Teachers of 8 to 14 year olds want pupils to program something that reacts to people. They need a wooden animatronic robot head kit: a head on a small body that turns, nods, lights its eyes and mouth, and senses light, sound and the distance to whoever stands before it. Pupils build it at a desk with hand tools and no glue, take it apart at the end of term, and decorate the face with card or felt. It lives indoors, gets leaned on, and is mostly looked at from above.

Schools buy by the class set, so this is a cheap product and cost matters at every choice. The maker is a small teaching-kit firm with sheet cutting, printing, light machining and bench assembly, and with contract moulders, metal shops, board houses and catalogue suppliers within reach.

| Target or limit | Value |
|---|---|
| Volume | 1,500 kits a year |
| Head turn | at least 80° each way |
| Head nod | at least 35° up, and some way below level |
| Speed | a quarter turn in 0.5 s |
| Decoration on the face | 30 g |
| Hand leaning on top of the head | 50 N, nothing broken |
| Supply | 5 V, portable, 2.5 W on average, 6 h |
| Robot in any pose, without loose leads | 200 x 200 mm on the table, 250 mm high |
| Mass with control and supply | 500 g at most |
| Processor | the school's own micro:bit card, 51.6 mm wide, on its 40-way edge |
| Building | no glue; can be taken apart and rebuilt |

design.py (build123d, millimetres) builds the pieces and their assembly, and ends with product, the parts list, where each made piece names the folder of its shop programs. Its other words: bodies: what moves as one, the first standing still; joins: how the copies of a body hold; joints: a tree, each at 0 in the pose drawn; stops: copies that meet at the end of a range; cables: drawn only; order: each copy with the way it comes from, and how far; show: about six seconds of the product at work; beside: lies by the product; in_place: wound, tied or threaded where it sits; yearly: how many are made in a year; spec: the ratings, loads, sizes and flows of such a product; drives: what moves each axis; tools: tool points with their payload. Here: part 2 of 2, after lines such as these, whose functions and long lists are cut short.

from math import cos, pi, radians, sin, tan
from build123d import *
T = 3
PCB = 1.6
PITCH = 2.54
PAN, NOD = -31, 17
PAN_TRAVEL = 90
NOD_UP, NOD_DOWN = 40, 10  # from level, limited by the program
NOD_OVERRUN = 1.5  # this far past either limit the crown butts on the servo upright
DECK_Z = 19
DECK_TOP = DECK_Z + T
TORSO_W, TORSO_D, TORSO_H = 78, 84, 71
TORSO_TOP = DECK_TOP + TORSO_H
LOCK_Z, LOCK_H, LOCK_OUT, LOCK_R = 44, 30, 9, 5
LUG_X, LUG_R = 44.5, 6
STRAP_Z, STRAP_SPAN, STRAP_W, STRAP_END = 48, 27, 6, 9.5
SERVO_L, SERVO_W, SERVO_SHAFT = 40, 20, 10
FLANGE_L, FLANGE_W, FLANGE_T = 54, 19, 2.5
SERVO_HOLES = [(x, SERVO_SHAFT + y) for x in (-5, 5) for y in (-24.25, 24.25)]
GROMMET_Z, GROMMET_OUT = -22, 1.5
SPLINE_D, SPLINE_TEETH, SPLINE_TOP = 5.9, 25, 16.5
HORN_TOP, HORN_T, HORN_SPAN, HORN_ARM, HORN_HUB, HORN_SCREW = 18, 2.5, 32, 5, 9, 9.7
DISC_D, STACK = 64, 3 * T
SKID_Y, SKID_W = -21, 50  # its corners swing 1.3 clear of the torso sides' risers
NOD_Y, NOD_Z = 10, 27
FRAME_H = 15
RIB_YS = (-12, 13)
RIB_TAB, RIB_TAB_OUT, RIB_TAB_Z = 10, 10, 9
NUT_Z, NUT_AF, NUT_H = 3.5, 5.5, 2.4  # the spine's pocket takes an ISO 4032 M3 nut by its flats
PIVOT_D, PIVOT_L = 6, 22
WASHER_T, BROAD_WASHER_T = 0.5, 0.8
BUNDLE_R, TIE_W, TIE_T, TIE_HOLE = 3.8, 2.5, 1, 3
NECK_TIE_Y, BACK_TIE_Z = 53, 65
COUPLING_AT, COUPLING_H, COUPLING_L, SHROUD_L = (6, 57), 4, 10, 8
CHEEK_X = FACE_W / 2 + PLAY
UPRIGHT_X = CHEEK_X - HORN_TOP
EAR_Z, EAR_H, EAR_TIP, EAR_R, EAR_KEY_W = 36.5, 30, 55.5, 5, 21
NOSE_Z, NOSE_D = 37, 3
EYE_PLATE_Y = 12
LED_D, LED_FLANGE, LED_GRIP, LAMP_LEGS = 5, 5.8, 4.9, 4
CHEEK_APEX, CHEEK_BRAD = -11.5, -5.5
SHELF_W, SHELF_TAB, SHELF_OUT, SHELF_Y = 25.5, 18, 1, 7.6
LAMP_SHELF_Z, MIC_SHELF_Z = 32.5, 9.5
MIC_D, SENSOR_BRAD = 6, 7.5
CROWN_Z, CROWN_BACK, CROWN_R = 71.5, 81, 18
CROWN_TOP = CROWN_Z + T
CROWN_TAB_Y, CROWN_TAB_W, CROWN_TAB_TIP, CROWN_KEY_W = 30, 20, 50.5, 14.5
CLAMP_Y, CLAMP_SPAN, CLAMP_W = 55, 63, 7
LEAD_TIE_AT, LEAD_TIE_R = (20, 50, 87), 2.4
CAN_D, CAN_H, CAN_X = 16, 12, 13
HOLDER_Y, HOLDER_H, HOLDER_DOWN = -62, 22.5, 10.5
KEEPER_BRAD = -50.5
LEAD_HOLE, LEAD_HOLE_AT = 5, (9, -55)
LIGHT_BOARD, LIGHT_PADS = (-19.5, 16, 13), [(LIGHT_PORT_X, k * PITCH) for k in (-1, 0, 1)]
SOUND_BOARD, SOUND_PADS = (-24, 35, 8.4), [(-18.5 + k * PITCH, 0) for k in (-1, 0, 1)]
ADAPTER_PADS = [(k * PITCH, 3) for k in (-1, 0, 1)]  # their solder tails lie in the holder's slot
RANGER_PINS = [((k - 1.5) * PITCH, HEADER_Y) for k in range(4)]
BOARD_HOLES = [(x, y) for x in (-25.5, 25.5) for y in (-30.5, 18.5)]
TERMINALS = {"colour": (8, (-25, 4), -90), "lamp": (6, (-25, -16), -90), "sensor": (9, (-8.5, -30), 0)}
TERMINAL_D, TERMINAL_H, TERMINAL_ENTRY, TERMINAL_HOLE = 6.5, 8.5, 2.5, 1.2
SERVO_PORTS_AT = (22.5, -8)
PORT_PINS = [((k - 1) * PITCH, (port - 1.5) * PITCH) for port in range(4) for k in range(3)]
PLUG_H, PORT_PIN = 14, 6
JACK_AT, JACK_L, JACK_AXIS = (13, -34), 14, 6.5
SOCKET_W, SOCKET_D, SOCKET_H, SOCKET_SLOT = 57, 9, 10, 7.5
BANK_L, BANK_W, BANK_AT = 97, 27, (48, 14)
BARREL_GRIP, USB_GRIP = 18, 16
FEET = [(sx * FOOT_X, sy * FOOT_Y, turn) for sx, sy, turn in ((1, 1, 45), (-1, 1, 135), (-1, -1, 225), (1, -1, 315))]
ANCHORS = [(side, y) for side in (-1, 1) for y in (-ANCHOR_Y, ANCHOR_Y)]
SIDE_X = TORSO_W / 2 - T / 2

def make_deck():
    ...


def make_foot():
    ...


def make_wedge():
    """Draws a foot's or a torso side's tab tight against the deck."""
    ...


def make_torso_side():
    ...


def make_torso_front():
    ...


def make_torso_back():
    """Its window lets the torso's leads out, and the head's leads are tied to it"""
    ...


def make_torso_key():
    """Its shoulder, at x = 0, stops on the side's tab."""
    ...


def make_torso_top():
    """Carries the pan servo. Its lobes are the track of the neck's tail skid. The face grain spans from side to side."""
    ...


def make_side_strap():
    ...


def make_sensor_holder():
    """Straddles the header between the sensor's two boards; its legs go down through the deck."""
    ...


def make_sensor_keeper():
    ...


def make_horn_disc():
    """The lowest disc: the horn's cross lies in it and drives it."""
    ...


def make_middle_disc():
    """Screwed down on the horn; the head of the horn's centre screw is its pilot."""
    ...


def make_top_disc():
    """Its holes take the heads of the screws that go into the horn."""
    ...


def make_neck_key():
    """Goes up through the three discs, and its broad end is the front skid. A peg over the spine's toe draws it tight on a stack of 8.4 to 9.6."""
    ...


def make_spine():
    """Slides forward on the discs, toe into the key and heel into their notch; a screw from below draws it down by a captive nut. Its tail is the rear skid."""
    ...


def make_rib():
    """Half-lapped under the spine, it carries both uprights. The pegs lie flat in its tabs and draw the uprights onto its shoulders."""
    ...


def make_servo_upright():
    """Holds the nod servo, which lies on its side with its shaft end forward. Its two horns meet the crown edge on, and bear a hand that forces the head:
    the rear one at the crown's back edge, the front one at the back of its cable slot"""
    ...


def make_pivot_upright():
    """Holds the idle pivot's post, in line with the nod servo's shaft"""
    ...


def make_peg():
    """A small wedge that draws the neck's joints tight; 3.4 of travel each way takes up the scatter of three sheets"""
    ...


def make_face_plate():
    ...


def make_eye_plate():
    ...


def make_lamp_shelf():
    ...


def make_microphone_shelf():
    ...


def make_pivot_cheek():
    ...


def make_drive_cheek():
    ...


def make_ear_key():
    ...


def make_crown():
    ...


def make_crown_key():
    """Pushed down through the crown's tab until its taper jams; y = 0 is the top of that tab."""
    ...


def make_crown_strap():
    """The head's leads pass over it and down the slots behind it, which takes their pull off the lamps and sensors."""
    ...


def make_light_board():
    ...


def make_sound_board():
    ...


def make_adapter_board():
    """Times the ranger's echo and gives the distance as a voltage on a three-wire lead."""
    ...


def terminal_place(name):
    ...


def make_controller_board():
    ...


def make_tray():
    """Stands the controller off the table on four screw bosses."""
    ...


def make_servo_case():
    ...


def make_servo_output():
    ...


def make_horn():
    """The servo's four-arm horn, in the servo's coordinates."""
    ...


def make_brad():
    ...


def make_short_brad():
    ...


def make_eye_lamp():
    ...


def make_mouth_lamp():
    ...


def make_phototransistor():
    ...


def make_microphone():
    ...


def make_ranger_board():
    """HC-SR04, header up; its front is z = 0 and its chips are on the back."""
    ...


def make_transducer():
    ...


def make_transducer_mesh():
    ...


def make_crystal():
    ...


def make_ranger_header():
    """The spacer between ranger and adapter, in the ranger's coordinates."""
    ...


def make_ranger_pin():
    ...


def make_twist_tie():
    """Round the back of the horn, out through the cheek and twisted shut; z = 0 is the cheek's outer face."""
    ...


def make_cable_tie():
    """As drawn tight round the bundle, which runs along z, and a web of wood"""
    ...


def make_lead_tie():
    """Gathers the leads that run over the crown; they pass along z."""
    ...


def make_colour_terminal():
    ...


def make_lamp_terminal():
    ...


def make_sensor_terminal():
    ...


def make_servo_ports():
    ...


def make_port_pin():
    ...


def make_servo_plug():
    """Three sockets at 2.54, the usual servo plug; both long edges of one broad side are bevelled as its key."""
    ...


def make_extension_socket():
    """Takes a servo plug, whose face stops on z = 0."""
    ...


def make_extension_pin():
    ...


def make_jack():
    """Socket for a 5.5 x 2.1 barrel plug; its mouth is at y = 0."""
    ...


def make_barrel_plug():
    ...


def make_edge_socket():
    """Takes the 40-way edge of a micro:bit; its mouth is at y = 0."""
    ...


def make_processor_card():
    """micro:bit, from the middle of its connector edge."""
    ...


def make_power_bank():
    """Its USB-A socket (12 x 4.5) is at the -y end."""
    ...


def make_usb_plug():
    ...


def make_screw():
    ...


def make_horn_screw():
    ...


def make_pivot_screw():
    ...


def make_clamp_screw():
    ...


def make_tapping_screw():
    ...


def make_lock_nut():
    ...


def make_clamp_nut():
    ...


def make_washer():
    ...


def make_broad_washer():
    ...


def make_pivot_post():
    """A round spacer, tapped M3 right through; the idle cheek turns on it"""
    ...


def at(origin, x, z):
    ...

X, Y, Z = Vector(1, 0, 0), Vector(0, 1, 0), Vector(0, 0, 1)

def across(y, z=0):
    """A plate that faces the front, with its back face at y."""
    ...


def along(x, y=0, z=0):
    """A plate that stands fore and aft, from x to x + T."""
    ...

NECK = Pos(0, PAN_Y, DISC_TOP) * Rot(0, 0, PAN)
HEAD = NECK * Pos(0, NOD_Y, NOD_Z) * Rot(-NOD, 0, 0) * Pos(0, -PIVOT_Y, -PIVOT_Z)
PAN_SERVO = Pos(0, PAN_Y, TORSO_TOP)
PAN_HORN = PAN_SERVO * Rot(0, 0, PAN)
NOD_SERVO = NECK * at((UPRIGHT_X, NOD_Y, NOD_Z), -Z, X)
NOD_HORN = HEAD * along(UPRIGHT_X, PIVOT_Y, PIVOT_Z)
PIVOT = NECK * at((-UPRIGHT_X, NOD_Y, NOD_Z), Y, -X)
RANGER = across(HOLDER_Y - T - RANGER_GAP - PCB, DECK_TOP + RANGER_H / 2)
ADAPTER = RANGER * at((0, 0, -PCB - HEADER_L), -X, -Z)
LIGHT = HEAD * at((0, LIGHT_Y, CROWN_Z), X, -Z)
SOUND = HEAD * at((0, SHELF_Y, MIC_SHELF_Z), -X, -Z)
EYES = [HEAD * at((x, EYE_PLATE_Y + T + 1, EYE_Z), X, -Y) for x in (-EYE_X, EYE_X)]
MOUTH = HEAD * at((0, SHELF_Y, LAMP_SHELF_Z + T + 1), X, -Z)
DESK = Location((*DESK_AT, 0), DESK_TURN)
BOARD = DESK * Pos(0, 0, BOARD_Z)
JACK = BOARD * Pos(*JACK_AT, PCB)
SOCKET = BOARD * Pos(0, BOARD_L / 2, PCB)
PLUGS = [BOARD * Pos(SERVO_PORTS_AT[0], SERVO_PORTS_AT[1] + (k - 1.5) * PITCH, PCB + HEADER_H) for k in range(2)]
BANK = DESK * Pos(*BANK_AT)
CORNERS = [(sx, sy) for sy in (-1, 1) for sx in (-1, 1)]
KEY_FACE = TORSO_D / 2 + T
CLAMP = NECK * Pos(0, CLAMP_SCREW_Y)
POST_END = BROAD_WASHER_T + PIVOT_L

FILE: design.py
NECK_TIE, BACK_TIE = Vector(0, NECK_TIE_Y, FRAME_H + BUNDLE_R), Vector(0, KEY_FACE + BUNDLE_R, DECK_TOP + BACK_TIE_Z)
COUPLING = at((*COUPLING_AT, DECK_TOP + COUPLING_H / 2), Y, -X)

if __name__ == "__main__":
    foot, wedge, torso_side, torso_key = make_foot(), make_wedge(), make_torso_side(), make_torso_key()
    side_strap, rib, peg, ear_key, crown_key = make_side_strap(), make_rib(), make_peg(), make_ear_key(), make_crown_key()
    servo_case, servo_output, horn = make_servo_case(), make_servo_output(), make_horn()
    screw, tapping_screw, lock_nut, washer, broad_washer = make_screw(), make_tapping_screw(), make_lock_nut(), make_washer(), make_broad_washer()
    horn_screw, pivot_screw, cable_tie, extension_pin = make_horn_screw(), make_pivot_screw(), make_cable_tie(), make_extension_pin()
    long_brad, short_brad, eye_lamp, servo_plug = make_brad(), make_short_brad(), make_eye_lamp(), make_servo_plug()
    transducer, mesh, ranger_pin, port_pin = make_transducer(), make_transducer_mesh(), make_ranger_pin(), make_port_pin()
    assembly = Compound(children=[
        Pos(0, 0, DECK_Z) * make_deck(),  # Deck-1
        *[Location((x, y, 0), turn) * along(-T / 2) * foot for x, y, turn in FEET],  # Foot
        *[Location((x, y, DECK_TOP), turn) * Pos(T / 2, 0) * across(T / 2) * wedge for x, y, turn in FEET],  # Wedge
        *[at((side * TORSO_W / 2, y - side * T / 2, DECK_Z), side * X, side * Y) * wedge for side, y in ANCHORS],  # Wedge
        *[along(side * SIDE_X - T / 2, 0, DECK_TOP) * torso_side for side in (-1, 1)],  # Torso side
        across(-TORSO_D / 2, DECK_TOP) * make_torso_front(),  # Torso front-1
        across(KEY_FACE, DECK_TOP) * make_torso_back(),  # Torso back-1
        Pos(0, 0, TORSO_TOP - T) * make_torso_top(),  # Torso top-1
        *[at((sx * TORSO_W / 2, sy * KEY_FACE, DECK_TOP + LOCK_Z), sx * X, sy * Y) * torso_key for sx, sy in CORNERS],  # Torso key
        *[at((sx * LUG_X, sy * (KEY_FACE + T), DECK_TOP + LOCK_Z), (0.4 * sx, 0, -1), sy * Y) * long_brad for sx, sy in CORNERS],  # Brad
        *[at((side * TORSO_W / 2, 0, DECK_TOP + STRAP_Z), Y, side * X) * side_strap for side in (-1, 1)],  # Side strap
        *[at((sx * (TORSO_W / 2 + T), sy * STRAP_SPAN / 2, DECK_TOP + STRAP_Z), Z, sx * X) * long_brad for sx, sy in CORNERS],  # Brad
        across(HOLDER_Y, DECK_TOP) * make_sensor_holder(),  # Sensor holder-1
        Pos(0, 0, DECK_Z - T) * make_sensor_keeper(),  # Sensor keeper-1
        Pos(0, KEEPER_BRAD, DECK_TOP) * long_brad,  # Brad
        RANGER * make_ranger_board(),  # Ranger board-1
        *[RANGER * Pos(x, 0) * transducer for x in (-CAN_X, CAN_X)],  # Transducer
        *[RANGER * Pos(x, 0, CAN_H - 2) * mesh for x in (-CAN_X, CAN_X)],  # Transducer mesh
        RANGER * Pos(0, -6.8) * make_crystal(),  # Crystal-1
        RANGER * make_ranger_header(),  # Ranger header-1
        *[RANGER * Pos(*pin) * ranger_pin for pin in RANGER_PINS],  # Ranger pin
        ADAPTER * make_adapter_board(),  # Adapter board-1
        *[place * servo_case for place in (PAN_SERVO, NOD_SERVO)],  # Servo case
        *[place * servo_output for place in (PAN_HORN, NOD_HORN)],  # Servo output
        *[place * horn for place in (PAN_HORN, NOD_HORN)],  # Horn
        *[place * Pos(x, y, FLANGE_T) * screw for place in (PAN_SERVO, NOD_SERVO) for x, y in SERVO_HOLES],  # Screw
        *[place * Pos(x, y, -T - WASHER_T) * washer for place in (PAN_SERVO, NOD_SERVO) for x, y in SERVO_HOLES],  # Washer
        *[place * at((x, y, -T - WASHER_T), X, -Z) * lock_nut for place in (PAN_SERVO, NOD_SERVO) for x, y in SERVO_HOLES],  # Lock nut
        NECK * Pos(0, 0, -STACK) * make_horn_disc(),  # Horn disc-1
        NECK * Pos(0, 0, -2 * T) * make_middle_disc(),  # Middle disc-1
        NECK * Pos(0, 0, -T) * make_top_disc(),  # Top disc-1
        *[place * Pos(0, 0, HORN_TOP) * horn_screw for place in (PAN_HORN, NOD_HORN)],  # Horn screw
        *[place * Pos(x, 0, HORN_TOP + T) * tapping_screw for place in (PAN_HORN, NOD_HORN) for x in (-HORN_SCREW, HORN_SCREW)],  # Tapping screw
        NECK * across(SKID_Y) * make_neck_key(),  # Neck key-1
        NECK * along(-T / 2) * make_spine(),  # Spine-1
        *[NECK * across(y + T / 2) * rib for y in RIB_YS],  # Rib
        NECK * along(UPRIGHT_X - T) * make_servo_upright(),  # Servo upright-1
        NECK * along(-UPRIGHT_X) * make_pivot_upright(),  # Pivot upright-1
        *[NECK * at((side * UPRIGHT_X, y + way * T / 2, RIB_TAB_Z + side * way * T / 2), way * Y, -side * way * Z) * peg for side in (-1, 1) for y, way in zip(RIB_YS, (-1, 1))],  # Peg
        NECK * along(-T / 2, SKID_Y, FRAME_H) * peg,  # Peg
        CLAMP * Pos(0, 0, NUT_Z) * make_clamp_nut(),  # Clamp nut-1
        CLAMP * Pos(0, 0, -STACK - WASHER_T) * washer,  # Washer
        CLAMP * at((0, 0, -STACK - WASHER_T), X, -Z) * make_clamp_screw(),  # Clamp screw-1
        PIVOT * Pos(0, 0, BROAD_WASHER_T) * make_pivot_post(),  # Pivot post-1
        *[PIVOT * Pos(0, 0, z) * broad_washer for z in (-T - BROAD_WASHER_T, 0, POST_END)],  # Broad washer
        *[PIVOT * at((0, 0, z), X, way * Z) * pivot_screw for z, way in ((-T - BROAD_WASHER_T, -1), (POST_END + BROAD_WASHER_T, 1))],  # Pivot screw
        *[place * cable_tie for place in (NECK * at(NECK_TIE, X, -Y), Pos(BACK_TIE))],  # Cable tie
        HEAD * across(T) * make_face_plate(),  # Face plate-1
        HEAD * across(EYE_PLATE_Y + T) * make_eye_plate(),  # Eye plate-1
        HEAD * Pos(0, 0, LAMP_SHELF_Z) * make_lamp_shelf(),  # Lamp shelf-1
        HEAD * Pos(0, 0, MIC_SHELF_Z) * make_microphone_shelf(),  # Microphone shelf-1
        HEAD * Pos(0, 0, CROWN_Z) * make_crown(),  # Crown-1
        HEAD * Pos(0, CLAMP_Y, CROWN_TOP) * make_crown_strap(),  # Crown strap-1
        *[HEAD * at((side * CLAMP_SPAN / 2, CLAMP_Y, CROWN_TOP + T), Y, Z) * long_brad for side in (-1, 1)],  # Brad
        HEAD * along(-CHEEK_X - T) * make_pivot_cheek(),  # Pivot cheek-1
        HEAD * along(CHEEK_X) * make_drive_cheek(),  # Drive cheek-1
        *[HEAD * along(x, 0, EAR_Z) * ear_key for x in (-CHEEK_X - 2 * T, CHEEK_X + T)],  # Ear key
        *[HEAD * at((side * (CHEEK_X + 2 * T), CHEEK_BRAD, EAR_Z), Z, side * X) * long_brad for side in (-1, 1)],  # Brad
        *[HEAD * along(x, CROWN_TAB_Y, CROWN_TOP) * crown_key for x in (-CHEEK_X - 2 * T, CHEEK_X + T)],  # Crown key
        NOD_HORN * Pos(0, 0, HORN_TOP + T) * make_twist_tie(),  # Twist tie-1
        HEAD * at(LEAD_TIE_AT, X, -Y) * make_lead_tie(),  # Lead tie-1
        *[place * eye_lamp for place in EYES],  # Eye lamp
        MOUTH * make_mouth_lamp(),  # Mouth lamp-1
        LIGHT * make_light_board(),  # Light board-1
        LIGHT * Rot(180, 0, 0) * make_phototransistor(),  # Phototransistor-1
        SOUND * make_sound_board(),  # Sound board-1
        SOUND * Rot(180, 0, 0) * make_microphone(),  # Microphone-1
        *[place * at((-SENSOR_BRAD, 0, -T), X, -Z) * short_brad for place in (LIGHT, SOUND)],  # Short brad
        DESK * make_tray(),  # Tray-1
        BOARD * make_controller_board(),  # Controller board-1
        *[BOARD * Pos(x, y, PCB) * tapping_screw for x, y in BOARD_HOLES],  # Tapping screw
        BOARD * terminal_place("colour") * make_colour_terminal(),  # Colour terminal-1
        BOARD * terminal_place("lamp") * make_lamp_terminal(),  # Lamp terminal-1
        BOARD * terminal_place("sensor") * make_sensor_terminal(),  # Sensor terminal-1
        BOARD * Pos(*SERVO_PORTS_AT, PCB) * make_servo_ports(),  # Servo ports-1
        *[BOARD * Pos(*SERVO_PORTS_AT, PCB) * Pos(*pin) * port_pin for pin in PORT_PINS],  # Port pin
        *[place * servo_plug for place in (*PLUGS, COUPLING)],  # Servo plug
        COUPLING * make_extension_socket(),  # Extension socket-1
        *[COUPLING * Pos(k * PITCH, 0) * extension_pin for k in (-1, 0, 1)],  # Extension pin
        JACK * make_jack(),  # Jack-1
        JACK * across(0, JACK_AXIS) * make_barrel_plug(),  # Barrel plug-1
        SOCKET * make_edge_socket(),  # Edge socket-1
        SOCKET * Pos(0, -SOCKET_SLOT, SOCKET_H / 2) * make_processor_card(),  # Processor card-1
        BANK * make_power_bank(),  # Power bank-1
        BANK * Pos(0, -BANK_L / 2, BANK_W / 2) * make_usb_plug(),  # USB plug-1
    ])


# ---------------------------------------------------------------- product


def point(place, *xyz):
    return [round(v, 3) for v in (place * Pos(*xyz)).position]


def way(place, *xyz):
    return [round(v, 5) for v in ((place * Pos(*xyz)).position - place.position).normalized()]


def copies(name, first, last=None):
    return [f"{name}-{k}" for k in range(first, (last or first) + 1)]


def put(names, place=Location(), comes_from=(0, 0, 1), travel=30):
    return {"put": [names] if isinstance(names, str) else names, "from": way(place, *comes_from), "travel": travel}


WORLD = Location()
LEFT, RIGHT, FRONT, BACK, ABOVE, BELOW = (-1, 0, 0), (1, 0, 0), (0, -1, 0), (0, 1, 0), (0, 0, 1), (0, 0, -1)
PLYWOOD = ["Deck", "Foot", "Wedge", "Torso side", "Torso front", "Torso back", "Torso top", "Torso key", "Side strap", "Sensor holder", "Sensor keeper",
           "Horn disc", "Middle disc", "Top disc", "Neck key", "Spine", "Rib", "Servo upright", "Pivot upright", "Peg",
           "Face plate", "Eye plate", "Lamp shelf", "Microphone shelf", "Crown", "Crown strap", "Crown key", "Pivot cheek", "Drive cheek", "Ear key"]
SERVO = "standard position servo FS5103B, 4.8 to 6 V, 0.3 N m, 180 degrees, 300 mm lead"
EXTENSION = "servo extension lead 150 mm, 3 poles, 2.54, 3 A"
RANGER_UNIT = "ultrasonic distance sensor HC-SR04, 5 V 15 mA"
PIN_HEADER = "pin header 3 x 4, 2.54, 3 A"
SUPPLY_LEAD = "USB-A to 5.5 x 2.1 barrel lead, 5 V 2.4 A"
PURPLE = "#7c58a8 paint"


def made(name, material, finish):
    return {"folder": name.lower().replace(" ", "_"), "material": material, "finish": finish}


def bought(name, finish, material, grams, **more):
    return {"bought": name, "finish": finish, "material": material, "grams": grams, **more}


WIRE, SERVO_WIRE, LAY = 1, 1.2, 20
BLACK, RED, YELLOW, GREEN, BLUE, WHITE = (f"{colour} plastic" for colour in ("black", "#b02424", "#e0b820", "#14604c", "#1c44a0", "white"))


def stop(body, place, xyz, heading):
    return [body, point(place, *xyz), way(place, *heading)]


def run(body, place, route, strands, twist=True, side=X):
    """Points of each strand of a lead along a route: twisted round it, or side by side as a flat ribbon."""
    middle = Edge.make_spline([Vector(p) for p in route])
    count = max(2, round(middle.length / (LAY / (5 if twist else 3))))
    radius, lines = WIRE / 2 / sin(pi / strands), [[] for _ in range(strands)]
    for k in range(count + 1):
        centre, ahead = middle @ (k / count), middle % (k / count)
        side = (side - ahead * side.dot(ahead)).normalized()
        for n, line in enumerate(lines):
            turn = 2 * pi * (k / 5 + n / strands)
            out = side * cos(turn) + ahead.cross(side) * sin(turn)
            if twist:
                line.append(stop(body, place, centre + out * radius, ahead + ahead.cross(out) * (2 * pi * radius / LAY) * (0 < k < count)))
            else:
                line.append(stop(body, place, centre + side * (n - (strands - 1) / 2) * SERVO_WIRE, ahead))
    return lines


def lead(colours, starts, runs, ends, d=WIRE):
    return [{"d": d, "finish": colour, "through": [starts[n], *(p for lines in runs for p in lines[n]), *ends[n]]} for n, colour in enumerate(colours)]


def legs(place, count, pitch):
    return [stop("head", place, ((k - (count - 1) / 2) * pitch, 0, -LAMP_LEGS), BELOW) for k in range(count)]


def pads(body, place, spots):
    return [stop(body, place, (x, y, PCB), ABOVE) for x, y in spots]


def poles(name, first, count):
    place, middle = BOARD * terminal_place(name), (TERMINALS[name][0] - 1) / 2
    return [[stop("base", place, ((k - middle) * PITCH, y, TERMINAL_ENTRY), BACK) for y in (-TERMINAL_D / 2 - 1, -0.5)] for k in range(first, first + count)]


def grommet(body, place):
    return [stop(body, place, (k * SERVO_WIRE, -SERVO_SHAFT - GROMMET_OUT, GROMMET_Z), FRONT) for k in (-1, 0, 1)]


def contacts(plug):
    """Each wire goes down its way in the plug to the port's pin."""
    return [[stop("base", plug, (k * PITCH, 0, z), BELOW) for z in (PLUG_H, PORT_PIN)] for k in (-1, 0, 1)]


def in_bundle(route, lane):
    """The way of one lead, in its lane beside the bundle's middle line."""
    middle, side, points = Edge.make_spline([Vector(p) for p in route]), X, []
    count = round(middle.length / BUNDLE_STEP)
    for k in range(count + 1):
        ahead = middle % (k / count)
        side = (side - ahead * side.dot(ahead)).normalized()
        points.append(middle @ (k / count) + side * lane[0] + ahead.cross(side) * lane[1])
    return points


def head_lead(lane, colours, starts, on_head, on_desk, ends):
    routes = (("head", HEAD, on_head + in_bundle(IN_HEAD, lane)), ("neck", NECK, in_bundle(ON_NECK, lane)),
              ("base", WORLD, in_bundle(DOWN_BACK, lane) + [point(DESK, *p) for p in on_desk]))
    return lead(colours, starts, [run(*route, len(colours)) for route in routes], ends)


def over_crown(side):
    """Through the tie above the crown's strap."""
    return [Vector(LEAD_TIE_AT) + (side * LEAD_TIE_R / 2, y, 0) for y in (-4, 2)]


# The bundle drops beside the nod axis, where nodding hardly pulls on it, and is tied to the spine's tail.
# From there 125 mm hang free behind the neck, down to the tie on the torso's back; the ties are 49 mm apart at mid-pan and 93 at either end
IN_HEAD = [(-9.5, 62.5, 54), (-10.5, 62, 48)]
ON_NECK = [(-10.5, 12.5, 38), (-10.5, 14.5, 28), (-10.5, 22, 21.5), (-9.5, 34, 19.5), (-7, 42.5, 19), NECK_TIE - (1, 3.5, 0), NECK_TIE, NECK_TIE + (0, 6, 0), (0, 71, 17)]
DOWN_BACK = [(0, 83, 111), (0, 78, 103), (0, 68, 100), (0, 56, 99), BACK_TIE + (0, 0.5, 5), BACK_TIE, BACK_TIE - (0, 0, 5), (0, 52, 71), (1, 62, 62), (4, 76, 57)]
BUNDLE_STEP, RIBBON_LANE = 5, (0, 2.2)
AHEAD_OF_STRAP, BEHIND_STRAP = CLAMP_Y - 6, CLAMP_Y + 6
COLOUR_WIRES, SENSOR_WIRES, SERVO_WIRES = (RED, BLACK, GREEN, BLUE), (RED, YELLOW, BLACK), (BLACK, RED, WHITE)

# Supply: 5 V, 2.4 A from the power bank, by the barrel lead to the jack, through a 2.5 A resettable fuse (for stronger adapters) and transistors Q2 and Q1 (5 A).
#   Q2 blocks a reversed plug, and Q1 shuts above 5.9 V. Slide switch SW1 works their gates; it is the stop, and cuts both servos.
# 5 V rail: servo ports 1 (pan) and 2 (nod, by a 150 mm extension), 0.15 A running and 1 A stalled each, on flat three-wire leads.
#   Each servo has its own driver and potentiometer, and no brake. U1 reads their current on a shunt, and stops the pulses after 2 s of stall.
#   Buffer U3: both eye lamps (four wires each, colour ports 1 and 2) and the mouth lamp (two wires, lamp port 1), 6 to 9 mA a colour.
# Sensor rail, 5 V behind a 0.1 A resettable fuse: ports 1 (distance, 20 mA), 2 (light, 3 mA) and 3 (sound, 1 mA, with its own 3.3 V regulator),
#   each on a red, yellow and black lead to an analogue input of U1.
# 3.3 V rail from U2, 0.1 A: U1, the buzzer and, through a diode that keeps its USB supply out, the processor card.
CABLES = [
    *head_lead((0, 0), COLOUR_WIRES, legs(EYES[0], 4, PITCH / 2),
               [(-12, 28, 44.5), (-14, 39, 50), (-20, 48, 65), (-22, AHEAD_OF_STRAP, 74), (-20, 51, 82), (-12, 56, 86), (-3, 60.5, 82), (0, BEHIND_STRAP, 74), (-2, 61.5, 67), (-7, 62.5, 60)],
               [(-22, -46, 49), (-41, -28, 34), (-47, -6, 24), (-43, 6, 17)], poles("colour", 0, 4)),
    *head_lead((1.25, -2.2), COLOUR_WIRES, legs(EYES[1], 4, PITCH / 2),
               [(12, 28, 44.5), (13, 39, 50), (15, 47, 63), (17, AHEAD_OF_STRAP, 73), (23, 47, 80), (32, 51, 85), (36, 58, 84), (29, 62, 81), (19, BEHIND_STRAP + 0.5, 77), (15.5, 62, 70), (10, 65, 64), (-3, 66, 60)],
               [(-15, -42, 49), (-32, -24, 36), (-42, -12, 26), (-41, -3, 17)], poles("colour", 4, 4)),
    *head_lead((2.5, 0), (YELLOW, BLACK), legs(MOUTH, 2, PITCH),
               [(0.5, SHELF_Y, 48), (4, SHELF_Y, 58), (12, SHELF_Y, 68), (14, 8.5, 77), (14, 18, 84), (15, 34, 87), *over_crown(-1), (15, 59, 85), (9, BEHIND_STRAP, 75), (6, 61, 66), (-3, 62, 60)],
               [(-8, -50, 46), (-22, -42, 34), (-38, -32, 24), (-42, -20, 18), (-38, -12, 16)], poles("lamp", 0, 2)),
    *head_lead((-2.5, 0), SENSOR_WIRES, pads("head", LIGHT, LIGHT_PADS),
               [(-15, 31, 61), (-15, 39, 59), (-14, 47, 65), (-13, AHEAD_OF_STRAP, 74), (-12, 51, 80), (-10.5, 55, 82), (-9, 59, 80), (-9.5, BEHIND_STRAP, 74), (-11, 62, 63)],
               [(-12, -58, 44), (-11, -57, 30), (-9, -53, 19), (-8.5, -46, 16)], poles("sensor", 3, 3)),
    *head_lead((-1.25, -2.2), SENSOR_WIRES, pads("head", SOUND, SOUND_PADS),
               [(27, SHELF_Y, 1.5), (32, SHELF_Y, 7), (32, SHELF_Y, 20), (30, SHELF_Y, 45), (25, SHELF_Y, 68), (24, 9, 77), (23.5, 18, 83), (22.5, 34, 87), *over_crown(1), (19, 59.5, 85), (12.5, BEHIND_STRAP, 76), (11, 62, 69), (6, 66, 65), (-4, 67, 63), (-10, 65.5, 59)],
               [(-3, -57, 49), (1, -56, 33), (-0.5, -53, 20), (-1, -46, 16)], poles("sensor", 6, 3)),
    *lead(SENSOR_WIRES, pads("base", ADAPTER, ADAPTER_PADS),
          [run("base", WORLD, [(5, -54.5, 31), (8.5, -55, 26), (*LEAD_HOLE_AT, DECK_TOP - 1), (*LEAD_HOLE_AT, DECK_Z - T), (4, -55, 9), (-14, -57, 8), (-27, -58, 13), (-27, -46, 12), (-16, -30, 13), (-11, -18, 27), (-5, -8, 35), (3, -7, 39),
                               (11, -5, 46), (16, 2, 52), (12, 22, 52), (4, 43, 46), (2, 62, 34), (6, 82, 21), (12.5, 100, 16)], 3)], poles("sensor", 0, 3)),
    *lead(SERVO_WIRES, grommet("base", PAN_SERVO),
          [run("base", WORLD, [(0.5, -28, 69), (4, -30, 63), (13, -24, 58), (23, -22, 49), (31, -15, 46), (31, -5, 48), (24, -6, 55), (22, -17, 61), (28, -23, 56), (31, -12, 53), (28, 12, 54), (16, 32, 56),
                               (14, 46, 54), (24, 72, 48), (46, 102, 50), (58, 117, 47), (61, 121, 38)], 3, False)], contacts(PLUGS[0]), SERVO_WIRE),
    *lead(SERVO_WIRES, grommet("neck", NOD_SERVO),
          [run("neck", NECK, [(0.5, -5.5, NOD_Z), (-3.5, -8.5, NOD_Z), (-8, -5, 26), (-10, 4, 23)], 3, False, -Z),
           run("neck", NECK, in_bundle(ON_NECK, RIBBON_LANE)[5:], 3, False),
           run("base", WORLD, [*in_bundle(DOWN_BACK, RIBBON_LANE)[:12], (-5, 49, 66), (-16, 53, 46), (-20, 56, 32), (-14, 57, 24.5)], 3, False)], contacts(COUPLING), SERVO_WIRE),
    *lead(SERVO_WIRES, [stop("base", COUPLING, (k * PITCH, 0, -PORT_PIN), BELOW) for k in (-1, 0, 1)],
          [run("base", WORLD, [(19, 57, 24), (26, 58.5, 25), (33, 68, 31), (40, 88, 50), (52, 112, 60), (60.5, 121.5, 51), (62, 123.5, 38)], 3, False, Y)], contacts(PLUGS[1]), SERVO_WIRE),
    {"d": 3, "finish": "black rubber", "through": [
        stop("base", BANK, (0, -BANK_L / 2 - USB_GRIP, BANK_W / 2), FRONT),
        stop("base", DESK, ((BANK_AT[0] + JACK_AT[0]) / 2, BANK_AT[1] - BANK_L / 2 - USB_GRIP - 14, BANK_W / 2), LEFT),
        stop("base", JACK, (0, -BARREL_GRIP, JACK_AXIS), BACK)]},
]

product = {
    "name": "Animatronic robot kit",
    "yearly": 1500,
    "pieces": {
        **{name: made(name, "plywood", "birch plywood") for name in PLYWOOD},
        **{name: made(name, "FR4", "green") for name in ("Light board", "Sound board")},
        "Adapter board": made("Adapter board", "FR4", "white"),
        "Controller board": made("Controller board", "FR4", "black"),
        "Tray": made("Tray", "ABS", "#e89a1c plastic"),
        "Servo case": bought(SERVO, "black plastic", "ABS", 35),
        "Servo output": bought(SERVO, "white plastic", "acetal (POM)", 1, threads=[{"male": False, "d": 3, "pitch": 0.5, "from": [0, 0, SPLINE_TOP], "to": [0, 0, SPLINE_TOP - 8]}]),
        "Horn": bought("four-arm servo horn, 25 teeth", "black plastic", "PA6", 1,
                       threads=[{"male": False, "d": 2.2, "pitch": -0.99, "from": [x, 0, HORN_TOP], "to": [x, 0, HORN_TOP - HORN_T]} for x in (-HORN_SCREW, HORN_SCREW)]),
        "Screw": {"bought": "ISO7045 M3x12"},
        "Horn screw": {"bought": "ISO7045 M3x8"},
        "Pivot screw": {"bought": "ISO7045 M3x10"},
        "Clamp screw": {"bought": "ISO7045 M3x16"},
        "Clamp nut": {"bought": "ISO4032 M3"},
        "Tapping screw": {"bought": "TAPPING 2.2x6.5"},
        "Lock nut": {"bought": "ISO10511 M3"},
        "Washer": {"bought": "ISO7089 M3"},
        "Broad washer": bought("large washer ISO 7093 M3, 3.2 x 9 x 0.8", "zinc steel", "steel DC01", 0.35),
        "Pivot post": bought("round spacer 6 x 22, tapped M3", "aluminium", "aluminium 6061-T6", 1.3,
                             threads=[{"male": False, "d": 3, "pitch": 0.5, "from": [0, 0, PIVOT_L], "to": [0, 0, 0]}]),
        "Brad": bought("split-pin paper fastener, 8 mm head, 15 mm legs", PURPLE, "steel DC01", 0.4, set=True),
        "Short brad": bought("split-pin paper fastener, 8 mm head, 8 mm legs", PURPLE, "steel DC01", 0.3, set=True),
        "Twist tie": bought("twist tie, 4 mm, wire core", "black plastic", "PVC", 0.3),
        "Lead tie": bought("twist tie, 2 mm, wire core", "#7c58a8 plastic", "PVC", 0.1),
        "Cable tie": bought("cable tie 2.5 x 100", "black plastic", "PA6", 0.15),
        "Eye lamp": bought("RGB LED 5 mm, common cathode, 3 x 20 mA", "clear", "acrylic", 0.3),
        "Mouth lamp": bought("yellow LED 5 mm, 20 mA", "clear", "acrylic", 0.3),
        "Phototransistor": bought("phototransistor SFH300, 5 mm", "clear", "acrylic", 0.3),
        "Microphone": bought("electret microphone capsule 6 x 5", "aluminium", "aluminium 5052-H32", 0.3),
        "Ranger board": bought(RANGER_UNIT, "#175a8c paint", "FR4", 3.5),
        "Transducer": bought(RANGER_UNIT, "aluminium", "aluminium 5052-H32", 2),
        "Transducer mesh": bought(RANGER_UNIT, "black plastic", "PA6", 0.1),
        "Crystal": bought(RANGER_UNIT, "nickel", "steel DC01", 0.5),
        "Ranger header": bought(RANGER_UNIT, "black plastic", "PBT-GF30", 0.2),
        "Ranger pin": bought(RANGER_UNIT, "tin", "brass C260", 0.05),
        "Colour terminal": bought("push-in terminal block, 8 poles, 2.54, 6 A", "#3f9560 plastic", "PA6", 3),
        "Lamp terminal": bought("push-in terminal block, 6 poles, 2.54, 6 A", "#e8c81c plastic", "PA6", 2.3),
        "Sensor terminal": bought("push-in terminal block, 9 poles, 2.54, 6 A", "#3f9560 plastic", "PA6", 3.4),
        "Servo ports": bought(PIN_HEADER, "black plastic", "PBT-GF30", 0.3),
        "Port pin": bought(PIN_HEADER, "tin", "brass C260", 0.04),
        "Servo plug": bought("servo lead plug, 3 poles, 2.54, 3 A", "black plastic", "PA6", 0.4),
        "Extension socket": bought(EXTENSION, "black plastic", "PA6", 0.5),
        "Extension pin": bought(EXTENSION, "tin", "brass C260", 0.04),
        "Jack": bought("barrel socket PJ-102A, 5.5 x 2.1, 2.5 A", "black plastic", "PBT-GF30", 1.5),
        "Barrel plug": bought("barrel plug 5.5 x 2.1 of the " + SUPPLY_LEAD, "black plastic", "PVC", 3),
        "USB plug": bought("USB plug of the " + SUPPLY_LEAD, "black plastic", "PVC", 4),
        "Edge socket": bought("40-way edge socket for a micro:bit", "black plastic", "PBT-GF30", 6),
        "Processor card": bought("micro:bit processor card, 3.3 V 40 mA", "#2b2e3a paint", "FR4", 9),
        "Power bank": bought("lithium-ion power bank 5000 mAh, 5 V 2.4 A, with protection circuit and thermistor", "black plastic", "ABS", 105),
    },
    "bodies": {
        "base": ["Deck-1"],
        "neck": ["Servo output-1", "Horn-1", "Horn screw-1", "Horn disc-1", "Middle disc-1", "Top disc-1", *copies("Tapping screw", 1, 2), "Neck key-1", "Spine-1", "Clamp screw-1",
                 *copies("Rib", 1, 2), "Servo upright-1", "Pivot upright-1", *copies("Peg", 1, 5), "Servo case-2", *copies("Screw", 5, 8), *copies("Washer", 5, 9),
                 *copies("Lock nut", 5, 8), "Clamp nut-1", "Pivot post-1", *copies("Broad washer", 1, 3), *copies("Pivot screw", 1, 2), "Cable tie-1"],
        "head": ["Servo output-2", "Horn-2", "Horn screw-2", *copies("Tapping screw", 3, 4), "Twist tie-1", "Lead tie-1", "Face plate-1", "Eye plate-1", "Lamp shelf-1", "Microphone shelf-1",
                 "Crown-1", "Crown strap-1", "Pivot cheek-1", "Drive cheek-1", *copies("Ear key", 1, 2), *copies("Crown key", 1, 2), *copies("Brad", 10, 13),
                 *copies("Short brad", 1, 2), *copies("Eye lamp", 1, 2), "Mouth lamp-1", "Light board-1", "Phototransistor-1", "Sound board-1", "Microphone-1"],
    },
    "joins": [
        *[[f"Wedge-{k}", f"Foot-{k}", "press"] for k in range(1, 5)],
        *[[f"Wedge-{k + 5}", f"Torso side-{k // 2 + 1}", "press"] for k in range(4)],
        *[[f"Peg-{k + 1}", f"Rib-{k % 2 + 1}", "press"] for k in range(4)],
        ["Peg-5", "Neck key-1", "press"],
        *[[f"Crown key-{k}", "Crown-1", "press"] for k in (1, 2)],
        *[[f"Eye lamp-{k}", "Eye plate-1", "press"] for k in (1, 2)],
        ["Mouth lamp-1", "Lamp shelf-1", "press"],
        ["Twist tie-1", "Drive cheek-1", "tie"],
        ["Cable tie-1", "Spine-1", "tie"],
        ["Cable tie-2", "Torso back-1", "tie"],
        ["Extension socket-1", "Deck-1", "rests"],
        ["Phototransistor-1", "Light board-1", "solder"],
        ["Microphone-1", "Sound board-1", "solder"],
        *[[pin, "Adapter board-1", "solder"] for pin in copies("Ranger pin", 1, 4)],
        *[[f"{name}-1", "Controller board-1", "solder"] for name in ("Colour terminal", "Lamp terminal", "Sensor terminal", "Jack", "Edge socket")],
        *[[pin, "Controller board-1", "solder"] for pin in copies("Port pin", 1, 12)],
        *[[f"Servo plug-{k // 3 + 1}", f"Port pin-{k + 1}", "press"] for k in range(6)],
        *[["Servo plug-3", pin, "press"] for pin in copies("Extension pin", 1, 3)],
        ["Barrel plug-1", "Jack-1", "press"],
        ["USB plug-1", "Power bank-1", "press"],
        ["Processor card-1", "Edge socket-1", "press"],
    ],
    "joints": [
        {"name": "pan", "type": "hinge", "on": "base", "moves": "neck", "at": point(NECK, 0, 0, -STACK), "axis": [0, 0, 1], "range": [-PAN_TRAVEL - PAN, PAN_TRAVEL - PAN]},
        {"name": "nod", "type": "hinge", "on": "neck", "moves": "head", "at": point(NECK, 0, NOD_Y, NOD_Z), "axis": way(NECK, *LEFT), "range": [-NOD_DOWN - NOD, NOD_UP - NOD]},
    ],
    "stops": [{"joint": "nod", "at": end - NOD, "between": ["Crown-1", "Servo upright-1"]} for end in (-NOD_DOWN - NOD_OVERRUN, NOD_UP + NOD_OVERRUN)],
    "drives": [
        {"joint": "pan", "by": ["Servo case-1", "Servo output-1"], "rated": 0.1, "peak": 0.3, "speed": 300, "brake": False},
        {"joint": "nod", "by": ["Servo case-2", "Servo output-2"], "rated": 0.1, "peak": 0.3, "speed": 300, "brake": False},
    ],
    "tools": [{"on": "Face plate-1", "at": point(HEAD, 0, 0, NOSE_Z), "payload_kg": 0.03}],
    "cables": CABLES,
    "order": [
        {"put": ["Deck-1"]},
        put(copies("Foot", 1, 4), WORLD, BELOW),
        *[put(f"Wedge-{k + 1}", Rot(0, 0, turn), RIGHT, 12) for k, (_, _, turn) in enumerate(FEET)],
        {"group": "distance sensor", "steps": [
            {"put": ["Ranger board-1", *copies("Transducer", 1, 2), *copies("Transducer mesh", 1, 2), "Crystal-1", "Ranger header-1", *copies("Ranger pin", 1, 4)]},
            put("Adapter board-1", WORLD, BACK, 10)]},
        put("@distance sensor"),
        put("Sensor holder-1", WORLD, ABOVE, 35),
        put("Sensor keeper-1", WORLD, FRONT),
        put("Brad-9", WORLD, ABOVE, 20),
        {"group": "torso", "steps": [
            {"put": ["Torso top-1"]},
            put(["Servo case-1", "Servo output-1"]),
            put(copies("Screw", 1, 4), WORLD, ABOVE, 15),
            put(copies("Washer", 1, 4), WORLD, BELOW, 30),
            put(copies("Lock nut", 1, 4), WORLD, BELOW, 30),
            put("Torso side-1", WORLD, LEFT),
            put("Torso side-2", WORLD, RIGHT),
            put("Side strap-1", WORLD, LEFT),
            put("Side strap-2", WORLD, RIGHT),
            *[put(f"Brad-{k + 5}", WORLD, (sx, 0, 0), 20) for k, (sx, _) in enumerate(CORNERS)],
            put("Torso front-1", WORLD, FRONT),
            put("Torso back-1", WORLD, BACK),
            *[put(f"Torso key-{k + 1}", WORLD, (sx, 0, 0), 15) for k, (sx, _) in enumerate(CORNERS)],
            *[put(f"Brad-{k + 1}", WORLD, (0, sy, 0), 20) for k, (_, sy) in enumerate(CORNERS)]]},
        put("@torso", WORLD, ABOVE, 50),
        *[put(f"Wedge-{k + 5}", WORLD, (side, 0, 0), 10) for k, (side, _) in enumerate(ANCHORS)],
        put("Horn-1", WORLD, ABOVE, 10),
        put("Horn screw-1", WORLD, ABOVE, 15),
        {"group": "pivot", "steps": [
            {"put": ["Pivot screw-1"]},
            *[put(name, NECK, LEFT, 15) for name in ("Broad washer-1", "Pivot upright-1", "Broad washer-2", "Pivot post-1")]]},
        {"group": "turntable", "steps": [
            {"put": ["Neck key-1"]},
            *[put(name, WORLD, ABOVE, 45) for name in ("Horn disc-1", "Middle disc-1", "Top disc-1")],
            {"group": "cross", "steps": [{"put": ["Spine-1"]}, put(copies("Rib", 1, 2), NECK, BELOW, 30)]},
            put("@cross", NECK, BACK, 70),
            put("Peg-5", NECK, BACK, 15),
            put("Clamp nut-1", NECK, RIGHT, 15),
            put("Washer-9", WORLD, BELOW, 10),
            put("Clamp screw-1", WORLD, BELOW, 25),
            put("@pivot", NECK, LEFT, 15),
            put("Peg-1", NECK, FRONT, 15),
            put("Peg-2", NECK, BACK, 15)]},
        put("@turntable"),
        put(copies("Tapping screw", 1, 2), WORLD, ABOVE, 45),
        {"group": "nod servo", "steps": [
            {"put": ["Servo upright-1"]},
            put(["Servo case-2", "Servo output-2"], NECK, RIGHT),
            put(copies("Screw", 5, 8), NECK, RIGHT, 15),
            put(copies("Washer", 5, 8), NECK, LEFT, 30),
            put(copies("Lock nut", 5, 8), NECK, LEFT, 30)]},
        put("@nod servo", NECK, RIGHT, 40),
        put("Peg-3", NECK, FRONT, 15),
        put("Peg-4", NECK, BACK, 15),
        {"group": "crown", "steps": [
            {"put": ["Crown-1"]},
            {"group": "light sensor", "steps": [{"put": ["Light board-1"]}, put("Phototransistor-1", HEAD, ABOVE, 10)]},
            put("@light sensor", HEAD, BELOW, 15),
            put("Short brad-1", HEAD, ABOVE, 15),
            put("Crown strap-1", HEAD, ABOVE, 10),
            put(copies("Brad", 10, 11), HEAD, ABOVE, 20)]},
        {"group": "mouth lamp", "steps": [{"put": ["Lamp shelf-1"]}, put("Mouth lamp-1", HEAD, ABOVE, 15)]},
        {"group": "sound sensor", "steps": [
            {"put": ["Sound board-1"]},
            put("Microphone-1", HEAD, ABOVE, 10),
            put("Microphone shelf-1", HEAD, ABOVE, 10),
            put("Short brad-2", HEAD, ABOVE, 15)]},
        {"group": "drive cheek", "steps": [
            {"put": ["Drive cheek-1"]},
            put("Horn-2", HEAD, LEFT, 10),
            put(copies("Tapping screw", 3, 4), HEAD, RIGHT, 10),
            {"put": ["Twist tie-1"], "in_place": "tied"}]},
        {"group": "head", "steps": [
            {"put": ["Eye plate-1"]},
            put(copies("Eye lamp", 1, 2), HEAD, BACK, 15),
            put("@mouth lamp", HEAD, FRONT, 15),
            put("@sound sensor", HEAD, FRONT, 15),
            put("@crown", HEAD, ABOVE, 15),
            put("Face plate-1", HEAD, FRONT, 15),
            put("@drive cheek", HEAD, RIGHT, 25),
            put("Ear key-2", HEAD, FRONT, 35),
            put("Brad-13", HEAD, RIGHT, 20),
            put("Crown key-2", HEAD, ABOVE, 15)]},
        put("@head", HEAD, RIGHT, 110),
        put("Horn screw-2", HEAD, RIGHT, 20),
        put("Pivot cheek-1", HEAD, LEFT, 20),
        put("Ear key-1", HEAD, FRONT, 35),
        put("Brad-12", HEAD, LEFT, 20),
        put("Crown key-1", HEAD, ABOVE, 15),
        put("Broad washer-3", HEAD, LEFT, 10),
        put("Pivot screw-2", HEAD, LEFT, 20),
        *[{"put": [name], "in_place": "tied"} for name in ("Lead tie-1", *copies("Cable tie", 1, 2))],
        {"group": "coupling", "steps": [{"put": ["Extension socket-1", *copies("Extension pin", 1, 3)]}, put("Servo plug-3", WORLD, LEFT, 15)]},
        put("@coupling", WORLD, ABOVE, 15),

        {"group": "controller", "steps": [
            {"put": ["Controller board-1"]},
            put(["Colour terminal-1", "Lamp terminal-1", "Sensor terminal-1", "Servo ports-1", *copies("Port pin", 1, 12), "Jack-1", "Edge socket-1"], WORLD, ABOVE, 10),
            put("Tray-1", WORLD, BELOW, 20),
            put(copies("Tapping screw", 5, 8), WORLD, ABOVE, 20),
            put("Processor card-1", DESK, BACK, 15)]},
        put("@controller"),
        put("Servo plug-1", WORLD, ABOVE, 20),
        put("Servo plug-2", WORLD, ABOVE, 20),
        put("Power bank-1"),
        put("USB plug-1", DESK, FRONT, 11),
        put("Barrel plug-1", DESK, FRONT, 11),
    ],
    "beside": ["Tray-1", "Power bank-1"],
    "show": [
        {"move": {"pan": -PAN, "nod": -NOD}, "seconds": 0.8},
        {"light": True, "seconds": 0.4},
        {"move": {"pan": 70 - PAN, "nod": 5 - NOD}, "seconds": 1},
        {"move": {"pan": -70 - PAN, "nod": 15 - NOD}, "seconds": 1.5},
        {"move": {"pan": 0, "nod": 35 - NOD}, "seconds": 0.8},
        {"move": {"nod": -8 - NOD}, "seconds": 0.6},
        {"move": {"nod": 30 - NOD}, "seconds": 0.6},
        {"move": {"nod": 0}, "seconds": 0.4},
    ],
    # The load is a hand that leans on the crown. From about 13 N the nod servo gives way, and the crown butts on the servo upright, which bears the rest.
    "spec": {"grams": 484, "volts": 5, "watts": 2.5, "run_hours": 6,
             "loads": [{"on": "Crown-1", "newtons": 50, "way": [0, 0, -1], "at": point(HEAD, 0, CLAMP_Y - 12, CROWN_TOP)}]},
}
